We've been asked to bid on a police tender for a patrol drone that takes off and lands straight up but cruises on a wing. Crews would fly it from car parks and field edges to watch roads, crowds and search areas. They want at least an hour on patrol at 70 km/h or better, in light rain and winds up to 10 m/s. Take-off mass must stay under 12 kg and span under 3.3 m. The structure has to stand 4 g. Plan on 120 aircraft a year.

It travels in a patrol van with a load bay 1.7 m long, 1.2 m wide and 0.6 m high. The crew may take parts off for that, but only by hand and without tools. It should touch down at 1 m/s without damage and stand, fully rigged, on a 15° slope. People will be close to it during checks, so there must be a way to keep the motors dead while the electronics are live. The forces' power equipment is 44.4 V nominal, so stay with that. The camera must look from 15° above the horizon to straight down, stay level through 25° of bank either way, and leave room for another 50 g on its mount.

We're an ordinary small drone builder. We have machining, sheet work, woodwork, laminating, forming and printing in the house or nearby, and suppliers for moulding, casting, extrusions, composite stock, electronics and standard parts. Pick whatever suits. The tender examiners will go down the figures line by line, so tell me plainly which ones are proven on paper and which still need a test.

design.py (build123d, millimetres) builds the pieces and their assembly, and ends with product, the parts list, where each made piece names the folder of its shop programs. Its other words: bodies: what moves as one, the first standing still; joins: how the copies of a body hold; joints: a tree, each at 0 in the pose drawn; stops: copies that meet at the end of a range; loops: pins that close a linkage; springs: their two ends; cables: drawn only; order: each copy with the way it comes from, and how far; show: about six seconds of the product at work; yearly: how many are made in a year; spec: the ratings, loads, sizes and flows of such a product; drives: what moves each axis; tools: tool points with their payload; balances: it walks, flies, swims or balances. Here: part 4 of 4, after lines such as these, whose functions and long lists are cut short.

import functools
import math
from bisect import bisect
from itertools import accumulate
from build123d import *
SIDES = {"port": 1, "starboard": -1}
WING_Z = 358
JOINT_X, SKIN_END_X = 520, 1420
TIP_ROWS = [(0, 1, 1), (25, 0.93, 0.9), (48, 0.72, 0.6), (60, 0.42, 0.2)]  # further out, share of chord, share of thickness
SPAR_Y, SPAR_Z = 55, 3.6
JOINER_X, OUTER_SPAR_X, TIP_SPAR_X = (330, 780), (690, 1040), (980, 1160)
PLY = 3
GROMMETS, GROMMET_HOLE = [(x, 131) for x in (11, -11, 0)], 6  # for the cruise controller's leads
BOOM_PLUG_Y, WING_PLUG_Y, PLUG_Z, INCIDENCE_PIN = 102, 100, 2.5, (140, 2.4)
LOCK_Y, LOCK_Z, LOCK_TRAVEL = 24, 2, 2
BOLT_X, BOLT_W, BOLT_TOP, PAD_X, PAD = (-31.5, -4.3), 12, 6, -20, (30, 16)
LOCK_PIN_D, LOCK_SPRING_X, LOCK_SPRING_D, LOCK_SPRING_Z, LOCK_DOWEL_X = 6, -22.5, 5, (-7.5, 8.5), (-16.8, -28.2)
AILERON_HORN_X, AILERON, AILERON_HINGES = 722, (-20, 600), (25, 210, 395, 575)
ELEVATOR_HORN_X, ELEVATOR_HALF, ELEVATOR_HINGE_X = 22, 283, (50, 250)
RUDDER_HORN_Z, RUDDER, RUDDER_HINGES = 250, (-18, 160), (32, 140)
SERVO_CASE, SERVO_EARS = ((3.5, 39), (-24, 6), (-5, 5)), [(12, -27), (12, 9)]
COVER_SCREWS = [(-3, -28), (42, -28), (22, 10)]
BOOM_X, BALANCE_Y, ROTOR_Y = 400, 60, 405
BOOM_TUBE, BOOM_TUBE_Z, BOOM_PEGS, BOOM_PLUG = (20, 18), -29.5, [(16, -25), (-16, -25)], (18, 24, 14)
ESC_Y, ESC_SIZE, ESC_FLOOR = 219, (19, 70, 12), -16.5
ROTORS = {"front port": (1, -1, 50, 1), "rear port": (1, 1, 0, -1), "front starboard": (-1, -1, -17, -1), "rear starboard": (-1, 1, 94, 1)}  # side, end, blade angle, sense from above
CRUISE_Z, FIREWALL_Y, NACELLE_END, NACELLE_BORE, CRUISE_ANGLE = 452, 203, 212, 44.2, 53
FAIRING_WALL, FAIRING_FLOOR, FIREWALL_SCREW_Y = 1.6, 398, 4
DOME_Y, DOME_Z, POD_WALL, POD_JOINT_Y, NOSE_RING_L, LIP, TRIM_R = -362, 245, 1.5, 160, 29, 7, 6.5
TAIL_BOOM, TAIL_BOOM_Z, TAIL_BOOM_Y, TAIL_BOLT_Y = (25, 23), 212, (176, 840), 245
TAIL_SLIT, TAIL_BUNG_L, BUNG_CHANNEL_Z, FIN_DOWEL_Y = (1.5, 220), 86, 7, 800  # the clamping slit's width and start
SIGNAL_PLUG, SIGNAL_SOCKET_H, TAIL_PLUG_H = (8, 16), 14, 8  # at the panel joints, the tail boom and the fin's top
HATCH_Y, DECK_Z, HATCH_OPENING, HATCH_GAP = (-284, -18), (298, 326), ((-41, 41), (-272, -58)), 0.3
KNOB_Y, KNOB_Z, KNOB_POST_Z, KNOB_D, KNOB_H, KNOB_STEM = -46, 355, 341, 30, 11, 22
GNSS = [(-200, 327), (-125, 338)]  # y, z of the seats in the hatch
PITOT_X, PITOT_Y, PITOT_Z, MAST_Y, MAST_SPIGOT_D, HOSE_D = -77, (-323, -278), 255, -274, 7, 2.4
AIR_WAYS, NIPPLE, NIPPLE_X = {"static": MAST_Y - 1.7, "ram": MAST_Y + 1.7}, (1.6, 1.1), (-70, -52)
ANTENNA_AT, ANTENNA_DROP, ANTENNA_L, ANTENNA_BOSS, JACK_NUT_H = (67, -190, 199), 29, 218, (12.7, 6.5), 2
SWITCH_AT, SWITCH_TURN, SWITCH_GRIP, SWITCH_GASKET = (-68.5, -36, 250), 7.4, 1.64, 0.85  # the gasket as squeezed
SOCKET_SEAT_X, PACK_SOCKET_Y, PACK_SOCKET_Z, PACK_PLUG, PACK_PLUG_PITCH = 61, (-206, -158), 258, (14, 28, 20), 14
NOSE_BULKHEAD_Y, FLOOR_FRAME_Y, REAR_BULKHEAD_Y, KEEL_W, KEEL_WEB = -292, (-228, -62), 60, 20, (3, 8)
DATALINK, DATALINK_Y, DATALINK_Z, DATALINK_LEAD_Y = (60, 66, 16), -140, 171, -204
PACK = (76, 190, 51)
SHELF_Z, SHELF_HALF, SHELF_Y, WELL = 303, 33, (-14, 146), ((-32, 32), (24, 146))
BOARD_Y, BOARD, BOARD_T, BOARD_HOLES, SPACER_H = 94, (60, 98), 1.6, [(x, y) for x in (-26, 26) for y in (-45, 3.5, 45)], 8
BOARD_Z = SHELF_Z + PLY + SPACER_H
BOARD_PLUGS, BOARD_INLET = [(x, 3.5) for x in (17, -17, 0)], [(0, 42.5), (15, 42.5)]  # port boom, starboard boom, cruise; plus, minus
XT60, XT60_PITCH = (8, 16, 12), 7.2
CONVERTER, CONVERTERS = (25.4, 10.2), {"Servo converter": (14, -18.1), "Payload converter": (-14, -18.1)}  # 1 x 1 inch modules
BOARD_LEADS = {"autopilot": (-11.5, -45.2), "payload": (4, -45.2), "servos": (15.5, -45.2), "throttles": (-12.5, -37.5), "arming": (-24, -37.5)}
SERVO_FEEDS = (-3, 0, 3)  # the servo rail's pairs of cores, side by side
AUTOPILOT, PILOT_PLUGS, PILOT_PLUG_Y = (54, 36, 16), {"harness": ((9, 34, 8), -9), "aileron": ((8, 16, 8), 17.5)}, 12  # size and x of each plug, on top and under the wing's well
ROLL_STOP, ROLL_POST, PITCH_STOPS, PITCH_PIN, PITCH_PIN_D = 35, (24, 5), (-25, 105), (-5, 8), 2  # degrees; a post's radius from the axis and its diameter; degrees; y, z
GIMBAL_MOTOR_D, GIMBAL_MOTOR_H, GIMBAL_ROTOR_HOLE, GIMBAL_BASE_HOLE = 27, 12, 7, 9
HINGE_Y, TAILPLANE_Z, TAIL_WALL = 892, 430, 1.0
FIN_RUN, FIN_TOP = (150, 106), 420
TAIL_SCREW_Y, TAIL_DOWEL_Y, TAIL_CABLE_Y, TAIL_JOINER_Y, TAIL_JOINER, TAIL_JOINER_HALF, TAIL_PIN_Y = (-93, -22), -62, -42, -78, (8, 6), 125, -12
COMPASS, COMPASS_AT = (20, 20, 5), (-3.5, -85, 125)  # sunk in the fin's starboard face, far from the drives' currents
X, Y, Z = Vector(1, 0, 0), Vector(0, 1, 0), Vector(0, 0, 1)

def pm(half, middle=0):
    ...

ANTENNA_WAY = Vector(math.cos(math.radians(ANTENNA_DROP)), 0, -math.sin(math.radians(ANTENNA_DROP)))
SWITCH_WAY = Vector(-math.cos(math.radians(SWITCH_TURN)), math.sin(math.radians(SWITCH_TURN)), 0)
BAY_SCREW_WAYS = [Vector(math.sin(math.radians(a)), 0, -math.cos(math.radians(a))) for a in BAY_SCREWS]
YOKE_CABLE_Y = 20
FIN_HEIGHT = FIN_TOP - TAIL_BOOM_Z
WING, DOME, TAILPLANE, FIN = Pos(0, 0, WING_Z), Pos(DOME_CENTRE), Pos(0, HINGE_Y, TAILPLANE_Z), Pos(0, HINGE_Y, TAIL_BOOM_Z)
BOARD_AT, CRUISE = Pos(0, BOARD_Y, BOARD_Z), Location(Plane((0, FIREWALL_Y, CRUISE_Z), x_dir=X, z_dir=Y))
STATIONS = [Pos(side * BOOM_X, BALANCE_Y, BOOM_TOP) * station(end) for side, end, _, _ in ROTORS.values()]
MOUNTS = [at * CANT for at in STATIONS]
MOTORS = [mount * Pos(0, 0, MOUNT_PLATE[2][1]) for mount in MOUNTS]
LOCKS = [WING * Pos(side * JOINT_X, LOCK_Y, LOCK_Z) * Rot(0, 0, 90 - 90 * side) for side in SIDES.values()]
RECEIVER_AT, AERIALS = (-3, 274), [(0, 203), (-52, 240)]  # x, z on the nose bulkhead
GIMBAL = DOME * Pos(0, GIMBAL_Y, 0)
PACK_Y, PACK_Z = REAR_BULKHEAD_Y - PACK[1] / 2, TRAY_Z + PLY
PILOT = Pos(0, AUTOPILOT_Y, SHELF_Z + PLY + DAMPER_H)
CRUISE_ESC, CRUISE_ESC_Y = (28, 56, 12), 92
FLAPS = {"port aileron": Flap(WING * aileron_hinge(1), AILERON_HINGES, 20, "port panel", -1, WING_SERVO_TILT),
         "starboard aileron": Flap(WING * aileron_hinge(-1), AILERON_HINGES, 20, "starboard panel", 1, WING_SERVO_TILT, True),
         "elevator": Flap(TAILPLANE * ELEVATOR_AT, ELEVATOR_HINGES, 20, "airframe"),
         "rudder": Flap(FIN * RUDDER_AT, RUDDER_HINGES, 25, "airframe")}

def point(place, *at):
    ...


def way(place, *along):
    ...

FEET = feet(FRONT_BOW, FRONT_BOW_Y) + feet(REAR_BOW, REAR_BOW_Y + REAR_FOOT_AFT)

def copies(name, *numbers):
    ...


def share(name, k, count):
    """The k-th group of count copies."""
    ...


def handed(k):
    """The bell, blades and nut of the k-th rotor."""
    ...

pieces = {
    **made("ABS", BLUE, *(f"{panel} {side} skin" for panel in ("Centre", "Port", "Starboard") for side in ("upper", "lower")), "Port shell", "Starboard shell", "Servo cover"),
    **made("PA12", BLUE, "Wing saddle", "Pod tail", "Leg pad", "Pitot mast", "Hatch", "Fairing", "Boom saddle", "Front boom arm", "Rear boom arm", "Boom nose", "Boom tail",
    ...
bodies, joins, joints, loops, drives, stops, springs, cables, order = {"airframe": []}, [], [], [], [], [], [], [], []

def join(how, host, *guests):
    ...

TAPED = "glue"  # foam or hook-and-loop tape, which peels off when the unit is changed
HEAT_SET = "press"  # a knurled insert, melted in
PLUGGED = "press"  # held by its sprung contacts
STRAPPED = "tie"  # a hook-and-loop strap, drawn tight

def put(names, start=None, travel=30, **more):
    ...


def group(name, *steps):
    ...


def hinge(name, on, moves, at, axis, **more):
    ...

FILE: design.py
def fit_flap(k, surface, holders):
    """Lists one control surface with its servo and linkage, and gives the steps that fit them."""
    name, flap = list(FLAPS.items())[k]
    first = sum(len(other.hinges) for other in list(FLAPS.values())[:k])
    forks, tongues = (copies(part, *range(first + 1, first + len(flap.hinges) + 1)) for part in ("Hinge fork", "Hinge tongue"))
    (case,), (arm,), (cover,), (horn,), (rod,) = (share(part, k, 1) for part in ("Servo case", "Servo arm", "Servo cover", "Horn", "Pushrod"))
    link_screws, balls, ends, nuts, screws = (share(part, k, 2) for part in ("Link screw", "Rod end ball", "Rod end", "Lock nut", "Servo screw"))
    cover_screws, along = share("Cover screw", k, len(COVER_SCREWS)), way(flap.rod, 0, 0, 1)
    axis, aft, out, side = way(flap.hinge, 1, 0, 0), way(flap.hinge, 0, 1, 0), way(flap.seat, 0, 0, -1), way(flap.hinge, -flap.hand, 0, 0)
    bodies[flap.fixed] += [case, cover, *screws, *cover_screws, *forks]
    bodies.update({name: [surface, horn, link_screws[1], balls[1], *tongues], f"{name} arm": [arm, link_screws[0], balls[0]], f"{name} rod": [rod, *ends, *nuts]})
    join("glue", surface, horn, *tongues)
    joins.extend([fork, holder, "glue"] for fork, holder in zip(forks, holders))
    hinge(f"{name} servo", flap.fixed, f"{name} arm", flap.seat.position, axis, range=[-flap.limit, flap.limit])
    hinge(f"{name} rod", f"{name} arm", f"{name} rod", flap.rod_ends[0].position, axis)
    hinge(name, flap.fixed, name, flap.hinge.position, axis)
    loops.append({"between": [f"{name} rod", name], "at": list(flap.rod_ends[1].position), "axis": list(axis)})
    drives.append({"joint": f"{name} servo", "by": [case, arm], "rated": 0.5, "peak": 0.8, "speed": 400, "brake": False})
    hinged = group(name, put(surface), put(horn, way(flap.hinge, 0, 0, -1)), *(put([fork, tongue], -aft) for fork, tongue in zip(forks, tongues)))
    link = group(f"{name} link", put([ends[0], balls[0]]), *(put(part, along) for part in (rod, *nuts, [ends[1], balls[1]])))
    return [put([case, arm], out), put(screws, out), put(cover, out), put(cover_screws, out), put(hinged, aft), put(link, out), put(link_screws, side, 10)]


# Centre wing, fairing and cruise drive
centre_ribs = ["Centre block-1"]
rib_steps, lock_steps, panels, booms = [], [], [], []
for k, (hand, side) in enumerate(SIDES.items()):
    Hand, n, out, lock = hand.capitalize(), k + 1, X * side, LOCKS[k]
    lock_rib, root_rib, frame, tip, upper, lower = (f"{Hand} {part}-1" for part in ("lock rib", "root rib", "servo frame", "wing tip", "upper skin", "lower skin"))
    cores, core, dowels = [f"{Hand} centre core-1", f"Joint core-{n}"], f"{Hand} outer core-1", share("Lock dowel", k, 2)
    centre_ribs += [*cores, f"Boom rib-{n}", lock_rib]
    rib_steps += [*(put(rib, out, JOINT_X) for rib in centre_ribs[-2:]), put(cores, Z), put(f"Panel socket-{n}", out)]
    join("glue", f"Boom rib-{n}", f"Boom socket-{n}", *share("Boom hardpoint", k, 2))
    join("glue", lock_rib, f"Panel socket-{n}", *dowels)

    # The lock's bolt is pressed up against its spring to free the pin
    bodies[f"{hand} lock"] = [f"Lock bolt-{n}", f"Lock plate-{n}"]
    join("glue", f"Lock bolt-{n}", f"Lock plate-{n}")
    joints.append({"name": f"{hand} lock", "type": "slide", "on": "airframe", "moves": f"{hand} lock", "at": list(point(lock, sum(BOLT_X) / 2, 0, 0)), "axis": list(Z), "range": [0, LOCK_TRAVEL]})
    stops += [{"joint": f"{hand} lock", "at": at, "between": [f"Lock bolt-{n}", dowels[0]]} for at in (0, LOCK_TRAVEL)]
    springs.append({"copy": f"Lock spring-{n}", "from": [f"{hand} lock", list(point(lock, LOCK_SPRING_X, 0, LOCK_SPRING_Z[0]))], "to": ["airframe", list(point(lock, LOCK_SPRING_X, 0, LOCK_SPRING_Z[1]))]})
    bolt = group(f"{hand} bolt", put(f"Lock bolt-{n}"), put(f"Lock plate-{n}", out), put(f"Lock spring-{n}", Z))
    lock_steps += [put(bolt, -Z), put(dowels, -Y, 45)]

    # Outer panel. Its pins and plug are bonded with the panel pushed home, which lines them up
    joiner, spar, tip_spar, rear_spar, pins = f"Joiner-{n}", f"Outer spar-{n}", f"Tip spar-{n}", f"Rear spar-{n}", [f"Lock pin-{n}", f"Incidence pin-{n}", f"Panel plug-{n}"]
    bodies[f"{hand} panel"] = [upper, lower, root_rib, frame, tip, joiner, spar, tip_spar, rear_spar, *pins, core]
    join("glue", joiner, spar, root_rib)
    join("glue", spar, tip_spar)
    join("glue", core, joiner, spar, tip_spar)
    join("glue", root_rib, *pins)
    join("glue", upper, lower, root_rib, frame, tip, rear_spar, core)
    join("glue", lower, root_rib, frame, tip, rear_spar, core)
    joints.append({"name": f"{hand} panel", "type": "slide", "on": "airframe", "moves": f"{hand} panel", "at": [side * JOINT_X, SPAR_Y, WING_Z + SPAR_Z], "axis": list(out),
                   "range": [0, JOINT_X - JOINER_X[0] + 10], "comes_out": True, "after": {f"{hand} lock": LOCK_TRAVEL}, "holds_by": [f"Lock plate-{n}", f"Lock pin-{n}"]})
    stops.append({"joint": f"{hand} panel", "at": 0, "between": [root_rib, lock_rib]})
    panel = group(f"{hand} panel", put(joiner), put(spar, out, 100), put(tip_spar, out, 70), put(root_rib, out, 660), put(core, Z), put(pins, -out), put(upper, Z),
                  put(frame, -Z), put(rear_spar, -Z), put(lower, -Z), put(tip, out), *fit_flap(k, f"Aileron-{n}", [rear_spar] * len(AILERON_HINGES)))
    panels.append(put(panel, out, JOINT_X - JOINER_X[0] + 20, aside={part: list(Z * LOCK_TRAVEL) for part in bodies[f"{hand} lock"]}))

    # Boom
    boom_tube, saddle = f"Boom tube-{n}", f"Boom saddle-{n}"
    join("glue", boom_tube, saddle, f"Saddle dowel-{n}")
    join("glue", saddle, f"Boom plug-{n}", f"Saddle dowel-{n}")
    join(HEAT_SET, saddle, *share("Boom insert", k, 2))
    steps = [put(saddle), put(boom_tube, Y, 550), put(f"Saddle dowel-{n}", Z, 55), put(share("Boom insert", k, 2), Z), put(f"Boom plug-{n}", Z)]
    for i, end, arm, shell in ((2 * k, -1, f"Front boom arm-{n}", f"Boom nose-{n}"), (2 * k + 1, 1, f"Rear boom arm-{n}", f"Boom tail-{n}")):
        mount, controller, pin = f"Motor mount-{i + 1}", f"Lift controller-{i + 1}", f"Mount dowel-{i + 1}"
        up, off = way(MOUNTS[i], 0, 0, 1), way(MOUNTS[i], 0, -1, 0)
        join("glue", boom_tube, arm, mount, pin)
        join("glue", arm, saddle, mount)
        join(TAPED, arm, controller)
        join("glue", mount, pin)
        steps += [put(arm, Y * end, 350), put(controller, Z), put(mount, Y * end), put(pin, X), put([f"Lift stator-{i + 1}", handed(i)[0]], up),
                  put(share("Lift motor screw", i, 4), -up, 45), put(shell, off, 70), *(put(fix, way(MOUNTS[i], s, 0, 0)) for fix, s in zip(share("Shell screw", i, 2), SIDES.values()))]
    booms += [put(group(f"{hand} boom", *steps), -Z), put(share("Boom screw", k, 2), Z, 45)]

for skin in ("Centre upper skin-1", "Centre lower skin-1", "Centre spar-1"):
    join("glue", skin, *centre_ribs)
join("glue", "Centre upper skin-1", "Centre lower skin-1")
join("glue", "Centre block-1", *share("Wing hardpoint", 0, 3))
join("press", "Centre upper skin-1", *share("Wing grommet", 0, 3))
join(TAPED, "Fairing-1", "Cruise controller-1")
join(HEAT_SET, "Fairing-1", *share("Fairing insert", 0, 3))
cruise_drive = group("cruise drive", put(["Cruise stator-1", "Cruise bell-1"]), put("Firewall-1", Y, 60), put(share("Cruise motor screw", 0, 4), Y))
fairing = group("fairing", put("Fairing-1"), put(share("Fairing insert", 0, 3), -Z), put("Cruise controller-1", -Z, 45), put(cruise_drive, Y, 70), put("Firewall screw-1", X), put("Firewall screw-2", -X))
wing = group("centre wing", put("Centre spar-1"), put("Centre block-1", X, 600), *rib_steps, put("Centre lower skin-1", -Z),
             put([*share("Wing hardpoint", 0, 3), *share("Boom hardpoint", 0, 4)], Z, 35), put(share("Boom socket", 0, 2), -Z), *lock_steps,
             put("Centre upper skin-1", Z), put(share("Wing grommet", 0, 3), Z), put(fairing, Z), put(share("Fairing screw", 0, 3), -Z))

# Rotors
rotor_steps = []
for i, (name, (_, _, _, sense)) in enumerate(ROTORS.items()):
    bell, blades, nut = bodies[f"{name} rotor"] = handed(i)
    up = way(MOTORS[i], 0, 0, 1)
    hinge(f"{name} rotor", "airframe", f"{name} rotor", MOTORS[i].position, up * sense)
    drives.append({"joint": f"{name} rotor", "by": [f"Lift stator-{i + 1}", bell], "rated": 0.7, "peak": 1.2, "speed": 42000, "brake": False})
    rotor_steps += [put(blades, up), put(nut, up)]
bodies["cruise propeller"] = ["Cruise bell-1", "Cruise propeller-1", "Propeller washer-1", "Propeller nut-1"]
hinge("cruise propeller", "airframe", "cruise propeller", CRUISE.position, -Y)
drives.append({"joint": "cruise propeller", "by": ["Cruise stator-1", "Cruise bell-1"], "rated": 0.8, "peak": 1.2, "speed": 42000, "brake": False})
rotor_steps += [put(part, Y) for part in bodies["cruise propeller"][1:]]

# Camera unit
bodies["yoke"] = ["Yoke-1", "Gimbal bell-1", "Gimbal stator-2", "Pitch bearing outer ring-1", *share("Gimbal bell screw", 0, 2), *share("Gimbal base screw", 1, 2), *copies("Cable bush", 1, 2, 3)]
bodies["camera"] = ["Camera carrier-1", "Pitch stop pin-1", "Camera-1", "Gimbal bell-2", "Pitch bearing inner ring-1", *share("Pitch shim", 0, 2), "Pitch axle-1", *share("Gimbal bell screw", 1, 2), *share("Camera screw", 0, 2), "Cable bush-4"]
hinge("camera roll", "airframe", "yoke", GIMBAL.position, Y, range=list(pm(ROLL_STOP)))  # the controller keeps both axes 5 degrees off their stops
hinge("camera pitch", "yoke", "camera", GIMBAL.position, X, range=list(PITCH_STOPS))
stops += [{"joint": "camera roll", "at": at, "between": ["Yoke-1", "Gimbal base-1"]} for at in pm(ROLL_STOP)]
stops += [{"joint": "camera pitch", "at": at, "between": ["Pitch stop pin-1", "Yoke-1"]} for at in PITCH_STOPS]
drives += [{"joint": f"camera {name}", "by": [f"Gimbal stator-{n}", f"Gimbal bell-{n}"], "rated": 0.03, "peak": 0.06, "speed": 120, "brake": False} for n, name in ((1, "roll"), (2, "pitch"))]
join("glue", "Yoke-1", "Pitch bearing outer ring-1")
join("press", "Yoke-1", *copies("Cable bush", 1, 2, 3))
join("press", "Camera carrier-1", "Cable bush-4")
join("glue", "Camera carrier-1", "Pitch stop pin-1")
join("glue", "Camera bay-1", "Dome-1")
join(HEAT_SET, "Camera bay-1", *share("Bay insert", 0, 4))
camera = group("camera", put(["Gimbal stator-2", "Gimbal bell-2"]), put("Camera carrier-1", -X), put("Pitch stop pin-1", -X), put("Cable bush-4", -X, 6), put(share("Gimbal bell screw", 1, 2), path=[[-8, 0, 0], [0, -30, 0]]), put("Camera-1", -Y), put(share("Camera screw", 0, 2), Y))
gimbal = group("gimbal", put(["Gimbal stator-1", "Gimbal bell-1"]), put("Yoke-1", -Y), put(copies("Cable bush", 1, 2), X), put("Cable bush-3", -Y, 45), put(share("Gimbal bell screw", 0, 2), -Y, 50), put(["Pitch bearing outer ring-1", "Pitch bearing inner ring-1"], -X),
               put(camera, -Y, 40), put(share("Gimbal base screw", 1, 2), X), put(share("Pitch shim", 0, 2), -Y), put("Pitch axle-1", -X), put("Gimbal base-1", Y), put(share("Gimbal base screw", 0, 2), Y))
camera_unit = group("camera unit", put("Camera bay-1"), *(put(f"Bay insert-{k + 1}", out) for k, out in enumerate(BAY_SCREW_WAYS)), put(share("Bay insert", 1, 2), Y), put("Bay seal-1", -Y), put("Dome-1", -Y, 50),
                    put(gimbal, Y, 80), put(share("Bay screw", 1, 2), Y))

# Tail
join("glue", "Tailplane centre-1", "Tailplane joiner-1", *share("Tailplane half", 0, 2), *share("Tailplane pin", 0, 2))
join("glue", "Tailplane joiner-1", *share("Tailplane half", 0, 2))
join("glue", "Fin-1", "Tail boom-1", "Fin dowel-1", "Tail boom dowel-1", "Tail socket-2", "Compass-1")
join("glue", "Tail bung-1", "Tail boom-1", "Tail plug-1")
join("glue", "Tailplane centre-1", "Tail plug-2")
join(HEAT_SET, "Fin-1", *share("Fin insert", 0, 2))
tailplane = group("tailplane", put("Tailplane centre-1"), put("Tail plug-2", -Z), put("Tailplane joiner-1", X, 220), put("Tailplane pin-1", X), put("Tailplane pin-2", -X), put("Tailplane half-1", X, 60), put("Tailplane half-2", -X, 60),
                  *fit_flap(2, "Elevator-1", ["Tailplane centre-1", "Tailplane centre-1", *share("Tailplane half", 0, 2)]))
tail = group("tail", put("Fin-1"), put(["Fin dowel-1", "Tail socket-2", *share("Fin insert", 0, 2)], Z), *fit_flap(3, "Rudder-1", ["Fin-1"] * len(RUDDER_HINGES)), put("Tail boom-1", -Y, 140),
             put("Tail boom dowel-1", X, 35), put("Compass-1", -X), put("Tail bung-1", -Y, 100), put("Tail plug-1", -Y),
             put(tailplane, Z), put(share("Tailplane screw", 0, 2), Z))

# Pod
pod_fittings = [f"{name}-1" for name in ("Nose ring", "Leg pad", "Hatch frame", "Wing saddle", "Pod tail", "Datalink seat", "Middle keel", "Rear keel", "Nose bulkhead", "Front floor frame", "Rear floor frame", "Rear bulkhead", "Shelf bearer")]
nose_units = {"Gimbal controller-1": -10, "Airspeed sensor-1": 10, "Control receiver-1": 0}  # and how far each moves aside to pass the hatch
packs = share("Battery", 0, 2)
join("glue", "Starboard shell-1", "Port shell-1", "Pitot mast-1", *pod_fittings)
join("glue", "Port shell-1", "Antenna boss-1", "Socket seat-1", *pod_fittings)
join("glue", "Pod tail-1", "Wing saddle-1", "Tail socket-1", "Belly plate-2")
join("glue", "Leg pad-1", "Belly plate-1")
join("glue", "Socket seat-1", *share("Pack socket", 0, 2))
join("glue", "Pitot mast-1", "Pitot tube-1", *share("Hose nipple", 0, 2))
join("glue", "Avionics shelf-1", "Hatch frame-1", "Rear bulkhead-1", "Shelf bearer-1")
join("glue", "Battery tray-1", "Rear floor frame-1", "Rear bulkhead-1", "Datalink seat-1")
join("glue", "Datalink seat-1", "Front floor frame-1")
join("glue", "Front legs-1", *share("Foot", 0, 2))
join("glue", "Rear legs-1", *share("Foot", 1, 2))
join(TAPED, "Wing saddle-1", "Well gasket-1")
join(TAPED, "Datalink seat-1", "Datalink-1")
join(TAPED, "Nose bulkhead-1", *nose_units, *share("Receiver aerial", 0, 2))
join(TAPED, "Hatch-1", *share("Satellite receiver", 0, 2))
join(TAPED, "Avionics shelf-1", *share("Damper", 0, 4))
join(TAPED, "Autopilot-1", *share("Damper", 0, 4))
board_parts = [*share("Board socket", 0, 3), *(f"{name}-1" for name in CONVERTERS)]
join("solder", "Power board-1", *board_parts)
join(HEAT_SET, "Hatch frame-1", "Hatch insert-1")
join(HEAT_SET, "Wing saddle-1", *share("Wing insert", 0, 3))
join(PLUGGED, "Autopilot-1", "Harness plug-1", "Aileron plug-1")
joins.extend([f"{name} plug-{n + 1}", f"{name} socket-{n + 1}", PLUGGED] for name, count in (("Pack", 2), ("Board", 3)) for n in range(count))
join(STRAPPED, "Long strap-1", "Rear bulkhead-1", *packs)
join(STRAPPED, "Cross strap-1", "Battery tray-1", *packs)
nose_frame = group("nose frame", put("Nose bulkhead-1"), put(share("Receiver aerial", 0, 2), Y))
tray = group("tray", put("Battery tray-1"), *(put(part, -Z) for part in ("Datalink seat-1", "Front floor frame-1", "Rear floor frame-1")), put("Rear bulkhead-1", Y))
board = group("board", put("Power board-1"), put(board_parts, Z))
shelf = group("shelf", put("Avionics shelf-1"), put([*share("Board spacer", 0, len(BOARD_HOLES)), *share("Damper", 0, 4)], Z), put(share("Board screw", 0, len(BOARD_HOLES)), -Z), put("Shelf bearer-1", -Z))
hatch = group("hatch", put("Hatch-1"), put(share("Satellite receiver", 0, 2), -Z), put("Knob ring-1", Z), put("Hatch knob-1", Z), put("Knob clip-1", path=[[0, -11, 0], [0, 0, -40]]))
leg_pad = group("leg pad", put("Leg pad-1"), put("Belly plate-1", Z))
pod_tail = group("pod tail", put("Pod tail-1"), put("Belly plate-2", -Y, 60), put("Tail socket-1", -Y))
hatch_frame = group("hatch frame", put("Hatch frame-1"), put("Hatch insert-1", Z))
wing_saddle = group("wing saddle", put("Wing saddle-1"), put(share("Wing insert", 0, 3), Z), put("Well gasket-1", Z))
port_shell = group("port shell", put("Port shell-1"), put("Antenna boss-1", -ANTENNA_WAY), put("Antenna jack-1", -ANTENNA_WAY), put("Jack nut-1", ANTENNA_WAY), put("Socket seat-1", -X))

# The structure is bonded into the starboard shell, and the port shell closes the pod. The electronics follow through the hatch and the wing's well; the packs' sockets are soldered to the board's leads beforehand.
# In the field, too, the packs go in before the outer panels and come out after them: their weight steadies the aircraft under one panel. They are plugged in last
order += [
    put("Starboard shell-1"), put("Pitot mast-1", -X), put("Pitot tube-1", -Y, 55), put(share("Hose nipple", 0, 2), X), put("Switch gasket-1", SWITCH_WAY), put("Arming switch-1", SWITCH_WAY), put("Switch nut-1", -SWITCH_WAY),
    *(put(part, X, 150) for part in ("Nose ring-1", leg_pad, pod_tail)), put(wing_saddle, path=[[0, -LIP, 0], [150, 0, 0]]),
    *(put(part, X, 150) for part in (hatch_frame, nose_frame, "Middle keel-1", "Rear keel-1", tray, shelf)), put(port_shell, X, 100),
    *(put(name, path=[[aside, 60, 0], [0, 0, 150]]) for name, aside in nose_units.items()), put("Datalink-1", Z, 220),
    put("Autopilot-1", path=[[0, 0, 4], [0, 60, 0], [0, 0, 80]]), put(board, Z, 70), put(share("Board screw", 1, len(BOARD_HOLES)), Z, 60),
    put(share("Pack socket", 0, 2), path=[[-45, 0, 0], [0, 0, 130]]), put([*share("Board plug", 0, 3), "Harness plug-1", "Aileron plug-1"], Z, 45),
    put(["Front legs-1", "Rear legs-1"], -Z), put(share("Leg screw", 0, 8), -Z),
    *(put(f"Foot-{k + 1}", way(at, 0, 0, -1)) for k, at in enumerate(FEET)),
    put(camera_unit, -Y, 70), *(put(f"{part}-{k + 1}", out) for k, out in enumerate(BAY_SCREW_WAYS) for part in ("Sealing washer", "Bay screw")), put("Antenna-1", ANTENNA_WAY),
    put(tail, Y, 120), put("Tail boom washer-1", X), put("Tail boom bolt-1", X, 45), put("Tail boom washer-2", -X), put("Tail boom nut-1", -X), put(wing, Z), put(share("Wing bolt", 0, 3), Z, 45),
    *(put(pack, path=[[0, -120, 0], [0, 0, 200]]) for pack in packs), put("Long strap-1", in_place="tied"), put("Cross strap-1", in_place="tied"), *booms, *panels, *rotor_steps,
    put(share("Pack plug", 0, 2), path=[[0, 0, 7], [-45, 0, 0], [0, 0, 100]]),
    put(hatch, turn={"at": [0, HATCH_Y[0], KNOB_POST_Z - 4], "axis": list(X), "angle": 8}, path=[[0, 6, 2], [0, 0, 80]])]


# Wiring


def cable(d, colour, *corners, on="airframe"):
    """A cable along straight runs with round bends; on: its body, or one for each corner."""
    corners = [Vector(p) for p in corners]
    owners = [on] * len(corners) if isinstance(on, str) else on
    runs = [b - a for a, b in zip(corners, corners[1:])]
    marks = [(owners[0], corners[0], runs[0])]
    for owner, at, before, after in zip(owners[1:], corners[1:], runs, runs[1:]):
        reach = max(3.3 * d * math.tan(math.radians(before.get_angle(after) / 2)), d)
        marks += [(owner, at - before.normalized() * reach, before), (owner, at + after.normalized() * reach, after)]
    marks.append((owners[-1], corners[-1], runs[-1]))
    marks = [mark for mark, last in zip(marks, [None, *marks]) if last is None or (mark[1] - last[1]).dot(mark[2].normalized()) > 0.3 or mark is marks[-1]]
    cables.append({"d": d, "finish": f"{colour} rubber", "through": [[owner, [round(v, 2) for v in at], [round(v, 3) for v in along.normalized()]] for owner, at, along in marks]})


def lead(colours, *corners, **more):
    """Thin cores side by side."""
    for k, colour in enumerate(colours):
        cable(1, colour, *(Vector(p) + Vector(1, 1, 1) * (0.65 * (k - (len(colours) - 1) / 2)) for p in corners), **more)


def service_loop(side, y):
    """Slack in the centre core's pocket, which lets the wing be held over the pod while its leads are plugged."""
    spread = 0.7 * (y - WING_PLUG_Y)
    return [(side * x, y + aft, WING_Z + PLUG_Z) for x, aft in ((70 - spread, 0), (80 - spread, 36), (115 + spread, 36), (125 + spread, 0))]


# Rails
#     port and starboard boom: a 60 A fuse and board plug each, 12 AWG to the boom plug, 14 AWG to two 40 A lift controllers (23 A each at peak), three phase leads to each motor
#     cruise: a 40 A fuse and the third board plug, 14 AWG to its 40 A controller (20 A at full throttle on full packs), three phase leads to the motor
#   5 V 8 A, the servo converter behind its own fuse: the autopilot's servo rail (three 26 AWG cores a pole, each on its own 3 A contact of the harness plug) and its second supply; four servos (2 A each at stall), each on a three-core lead with its signal, through the plugs at the panel joints, tail boom and fin
#   12 V 2.5 A, the payload converter behind its own fuse: datalink (0.6 A), gimbal controller with roll and pitch motor, their encoders and the camera (1.2 A)
#   5 V 1.2 A, converter U1 behind its own fuse: autopilot, and through it the satellite receivers, compass, airspeed sensor and control receiver (0.8 A in all); the same lead brings it current and voltage, and takes its five throttle signals to the board
# Stop: the arming switch breaks the supply of all five controllers' opto-coupled inputs, on the board and apart from the autopilot, which with the servos stays powered; it stays off until the hatch is shut.
# The radio's stop command takes the throttle signals off, and either pack's plug cuts everything.
POLES, SERVO_CORES, SENSOR_CORES, PHASES = ("red", "black"), ("brown", "red", "orange"), ("red", "white", "black"), (-2.6, 0, 2.6)
pack_face, plug_top = PACK_Y - PACK[1] / 2, BOARD_Z + BOARD_T + XT60[2] + 8
(_, pilot_y, pilot_z), wing_run = point(PILOT, 0, PILOT_PLUG_Y, AUTOPILOT[2] + 4), WING_Z + PLUG_Z
(harness_w, harness_l, _), harness_x = PILOT_PLUGS["harness"]
socket_x, socket_foot, poles_y = SOCKET_SEAT_X - PACK_PLUG[0] / 2, PACK_SOCKET_Z - PACK_PLUG[2], [pm(PACK_PLUG_PITCH / 2, y)[::-1] for y in PACK_SOCKET_Y]
nose_face, link_z = NOSE_BULKHEAD_Y + PLY + 7, DATALINK_Z + 9


def from_board(name, z, aside=0):
    """Up from one of the power board's small plugs."""
    x, y = BOARD_LEADS[name]
    return [(x + aside, BOARD_Y + y, BOARD_Z + BOARD_T), (x + aside, BOARD_Y + y, z)]


def from_harness(aft, z):
    """Out of the harness plug's end, and down past the shelf's starboard edge."""
    return [(x, pilot_y + aft, height) for x, height in ((harness_x - harness_l / 2, pilot_z), (-34.5, pilot_z), (-38, SHELF_Z + 8), (-43, SHELF_Z - 6), (-43, z))]


def to_datalink(side, aft, x):
    """Down beside the packs' way and through the rail, to the datalink's front face, which has all its sockets."""
    y = DATALINK_LEAD_Y + aft
    return [(side * 42, y, 200), (side * 42, y, link_z), (x, y, link_z), (x, DATALINK_Y - DATALINK[1] / 2, link_z)]


for k, poles in enumerate(poles_y):
    for colour, y, z in zip(POLES, poles, pm(6, PACK_Z + (k + 0.5) * PACK[2])[::-1]):
        cable(5, colour, (6, pack_face, z), (6, y, z), (24, y, 295), (socket_x, y, 295), (socket_x, y, PACK_SOCKET_Z + PACK_PLUG[2]))
cable(5, "red", *((socket_x, y, socket_foot - down) for y, down in ((poles_y[0][0], 0), (poles_y[0][0], 17), (poles_y[1][1], 17), (poles_y[1][1], 0))))  # the series link
for colour, start, (x, y), level in zip(POLES, (poles_y[1][0], poles_y[0][1]), BOARD_INLET, (221, 213)):
    cable(5, colour, (socket_x, start, socket_foot), (socket_x, start, level), (socket_x, -70, level), (43, 70, level), (x, BOARD_Y + y, level + 25), (x, BOARD_Y + y, BOARD_Z))
for k, (hand, side) in enumerate(SIDES.items()):
    x, y = BOARD_PLUGS[k]
    boom_x, throttle_y, aileron_y, aileron_x = side * (BOOM_X - BOOM_PLUG[0] / 2), WING_PLUG_Y + 5.5, WING_PLUG_Y + 8.5, PILOT_PLUGS["aileron"][1] + 4 * side
    for colour, run, lands in zip(POLES, pm(XT60_PITCH / 2, BOARD_Y + y)[::-1], (-1, -7)):
        cable(3.6, colour, (x, run, plug_top), (x, run, wing_run), *service_loop(side, run), (boom_x, BOOM_PLUG_Y + lands, wing_run))
    cable(2.2, "white", *from_board("throttles", 332, 3 * side), (side * 23, 80, 332), (side * 23, throttle_y, 332), (side * 23, throttle_y, wing_run), *service_loop(side, throttle_y), (boom_x, throttle_y, wing_run))
    lead(SERVO_CORES, (aileron_x, pilot_y + 4, pilot_z), (aileron_x, pilot_y + 10, pilot_z), (side * 26, 68, 337), (side * 26, aileron_y, 337), (side * 26, aileron_y, wing_run), *service_loop(side, aileron_y),
         *((side * out, run, wing_run) for out, run in ((360, BOOM_PLUG_Y + 22), (430, BOOM_PLUG_Y + 22), (470, WING_PLUG_Y), (JOINT_X - SIGNAL_SOCKET_H, WING_PLUG_Y))))
    flap = FLAPS[f"{hand} aileron"]
    lead(SERVO_CORES, (side * (JOINT_X + SIGNAL_SOCKET_H), WING_PLUG_Y, wing_run), (side * 640, WING_PLUG_Y, wing_run), *(point(flap.seat, flap.hand * x, -9, 0) for x in (60, SERVO_CASE[0][1])), on=f"{hand} panel")
for at, motor, (_, end, _, _) in zip(STATIONS, MOTORS, ROTORS.values()):
    plug, esc = ROTOR_Y - end * (BOOM_PLUG_Y - BALANCE_Y) - BOOM_PLUG[1] / 2, ROTOR_Y - ESC_Y
    for d, colour, x, wide, z in ((3, "red", 4.5, 8.6, -12), (3, "black", -4.5, -8.6, -12), (1.6, "white", 0, 11, -8.5)):
        cable(d, colour, *(point(at, *corner) for corner in ((x, plug, z), (x, plug - 8, z), (wide, plug - 34, z), (wide, esc + 85, z), (x, esc + 62, -12.7), (x, esc + ESC_SIZE[1] / 2, -12.7))))
    for x in PHASES:
        cable(2.4, "black", point(at, x, esc - ESC_SIZE[1] / 2, -12.5), point(at, x, 43, -12.5), point(motor, x, 35, 4.3), point(motor, x, 26, 4.3))
esc_back, esc_z = CRUISE_ESC_Y + CRUISE_ESC[1] / 2, FAIRING_FLOOR - CRUISE_ESC[2] / 2
for colour, side, start, (x, y) in zip(POLES, SIDES.values(), pm(XT60_PITCH / 2, BOARD_Y + BOARD_PLUGS[2][1])[::-1], GROMMETS):
    cable(3, colour, (0, start, plug_top), (0, start, 346), (side * 29.5, start, 346), (side * 29.5, y - 10, 346), (x, y, 346), (x, y, esc_z), (x, esc_back, esc_z))
for x in PHASES:
    cable(2.4, "black", (x, esc_back, esc_z), (x, 131, esc_z), (x, 131, 412), (x, FIREWALL_Y - 5, 422.5), (x, FIREWALL_Y - 5, CRUISE_Z - 20.5))
cable(3, "white", *from_board("throttles", 341), (12, 74, 341), (8, 112, 341), (*GROMMETS[2], 341), (*GROMMETS[2], esc_z - 4), (0, esc_back, esc_z - 4))
for name, cores, x, aside in (("autopilot", SENSOR_CORES, harness_x - 3, 0), *(("servos", POLES, harness_x + 9, aside) for aside in SERVO_FEEDS)):
    lead(cores, *from_board(name, pilot_z, aside), (x + aside, pilot_y + 9, pilot_z), (x + aside, pilot_y + harness_w / 2, pilot_z))
payload_feed = [*from_board("payload", 324), (37, 42, 322), (43, 20, 292), (43, 10, 203)]
lead(POLES, *payload_feed, (44, -232, 203), (46, -262, 262), (36, -275, 270), (36, nose_face, 270))
lead(POLES, *payload_feed, *to_datalink(1, 0, 6))
lead(SENSOR_CORES, *from_board("arming", 324), (-37, 48, 322), (-45, 40, 285), (-45, -10, SWITCH_AT[2]), *(Vector(SWITCH_AT) - SWITCH_WAY * deep for deep in (25, 14 - SWITCH_GASKET)))
cable(2, "grey", *from_harness(-3, 284), (-47, -40, 284), (-45, -275, 282), (26, -275, 270), (26, nose_face, 270))  # the gimbal's commands
cable(2, "grey", *from_harness(-1, 266), (-47, -40, 266), (-46, -120, 203), *to_datalink(-1, 0, -15))  # telemetry
cable(2, "black", (26, nose_face, 252), (26, -273, 252), (44, -262, 232), *to_datalink(1, -4, 15))  # video
cable(2.4, "black", *(Vector(ANTENNA_AT) - ANTENNA_WAY * deep for deep in (12, 28)), *to_datalink(1, 5, 24)[1:])
for aft, x, z, face in ((0, -32, 264, nose_face - 2), (1, -12, 274, nose_face)):  # airspeed sensor, control receiver
    lead(SENSOR_CORES, *from_harness(aft, z + 6), (-50, -40, z + 6), (-48, -272, z + 2), (x, -277, z), (x, face, z))
for y, x in zip(AIR_WAYS.values(), (-38, -28)):  # the static and the ram hose
    cable(HOSE_D, "clear", (NIPPLE_X[1], y, PITOT_Z), (x, y, PITOT_Z), (x, nose_face - 2, PITOT_Z))
for (y, z), x, start in zip(GNSS, (-14, 14), (-20, -12)):  # with a loop of slack, to lay the hatch on the wing
    lead(SENSOR_CORES, (x * 0.7, y + 16, z - 5), (x * 0.7, y + 28, z - 5), (x * 0.7, y + 28, 306), (x * 0.7, y - 40, 306), (2.2 * x, y - 40, 306), (2.2 * x, -90, 306), (x, -62, 311), (x, -25, 316), (x, -11, 316),
         (start, -2, pilot_z), (start, pilot_y - harness_w / 2, pilot_z))
for start, end in zip(((0, 266), (-14, 268)), AERIALS):
    cable(1.2, "black", *((x, nose_face + out, z) for (x, z), out in ((start, 0), (start, 4), (end, 4), (end, -6))))
rudder, fin_top = FLAPS["rudder"], FIN_HEIGHT - SIGNAL_SOCKET_H
for cores, x, rest in ((SERVO_CORES, 1, [point(FIN, 1, -16.5, 108), *(point(rudder.seat, along, -9, 0) for along in (70, SERVO_CASE[0][1]))]),
                       (SERVO_CORES, -1, [point(FIN, -1, -16.5, 120), point(FIN, 0, TAIL_CABLE_Y, 170), point(FIN, 0, TAIL_CABLE_Y, fin_top)]),
                       (SENSOR_CORES, 0, [point(FIN, 0, -16.5, 115), point(FIN, 3, *COMPASS_AT[1:]), point(FIN, *COMPASS_AT)])):
    z, upper = 235 + 4 * x, TAIL_BOOM_Z + BUNG_CHANNEL_Z
    lead(cores, *from_harness(3, z), (-42.5, 92, z), (3 * x, 140, TAIL_BOOM_Z), (3 * x, TAIL_BOOM_Y[0] - SIGNAL_SOCKET_H, TAIL_BOOM_Z))
    lead(cores, (3 * x, TAIL_BOOM_Y[0] + TAIL_PLUG_H, TAIL_BOOM_Z), (3 * x, 195, TAIL_BOOM_Z), (2.5 * x, 220, upper), (2.5 * x, TAIL_BOOM_Y[1] - 20, upper), point(FIN, x, -16.5, 3), *rest)
lead(SERVO_CORES, *(point(TAILPLANE, x, TAIL_CABLE_Y - 1, z) for x, z in ((0, FIN_TOP + TAIL_PLUG_H - TAILPLANE_Z), (0, 2), (ELEVATOR_HORN_X + SERVO_CASE[0][0], 2))))


def to_controller(z):
    """Out through the roll motor's shaft and the nose bulkhead."""
    return [point(DOME, 0, 55, z), (0, nose_face - 3, DOME_Z + z), (3, nose_face - 3, 256 + 4 * z), (14, nose_face - 3, 256 + 4 * z)]


cable(1.2, "black", *(point(GIMBAL, *at) for at in ((12.5, 0, 0), (37, 0, 0), (37, YOKE_CABLE_Y, 0), (24, YOKE_CABLE_Y, 0), (0, 22, 0.7))), *to_controller(0.7), on=["camera"] + ["yoke"] * 4 + ["airframe"] * 4)
cable(1.2, "grey", *(point(GIMBAL, *at) for at in ((28, GIMBAL_MOTOR_D / 2, 0), (28, 23.5, -1.5), (0, 23.5, -0.7))), *to_controller(-0.7), on=["yoke"] * 3 + ["airframe"] * 4)
cable(1.2, "grey", *(point(GIMBAL, *at) for at in ((GIMBAL_MOTOR_D / 2, 43, 0), (18, 43, 0), (18, 56, 0), (5, 64, 0))), (5, nose_face - 3, DOME_Z), (7, nose_face - 3, 250), (14, nose_face - 3, 250))

lift = lambda turns: {f"{name} rotor": 360 * turns for name in ROTORS}
steer = lambda share: {f"{name} servo": share * flap.limit * (-1 if name == "starboard aileron" else 1) for name, flap in FLAPS.items()}

product = {
    "name": "VTOL fixed-wing hybrid drone",
    "yearly": 120,
    "pieces": pieces, "bodies": bodies, "joins": joins, "joints": joints, "loops": loops, "stops": stops, "springs": springs, "drives": drives, "cables": cables, "order": order,
    "balances": True,
    "tools": [{"on": "Camera-1", "at": list(GIMBAL.position), "payload_kg": 0.05}],  # what the gimbal takes beyond its camera
    "show": [
        {"move": {**lift(3), "camera pitch": 30}, "seconds": 1.2, "steady": True},
        {"move": {**lift(6), "cruise propeller": 1080, **steer(1)}, "seconds": 1.2, "steady": True},
        {"move": {"cruise propeller": 2520, **steer(-1), "camera pitch": 90, "camera roll": 30}, "seconds": 1.3, "steady": True},
        {"move": {"cruise propeller": 3960, **steer(0), "camera pitch": -20, "camera roll": -30}, "seconds": 1.3, "steady": True},
        {"move": {**lift(9), "camera pitch": 0, "camera roll": 0}, "seconds": 1.2, "steady": True}],
    "spec": {"grams": 10000,
             "size": [2 * (SKIN_END_X + TIP_ROWS[-1][0]), None, None], "volts": 44.4,
             "loads": [  # a rotor's full lift, the propeller's static thrust, an outer panel's lift at 4 g
                 {"on": "Motor mount-1", "newtons": 45, "way": list(Z)}, {"on": "Firewall-1", "newtons": 52, "way": list(-Y)},
                 {"on": "Outer spar-1", "newtons": 115, "way": list(Z), "at": [890, SPAR_Y, WING_Z + SPAR_Z]}]},
}
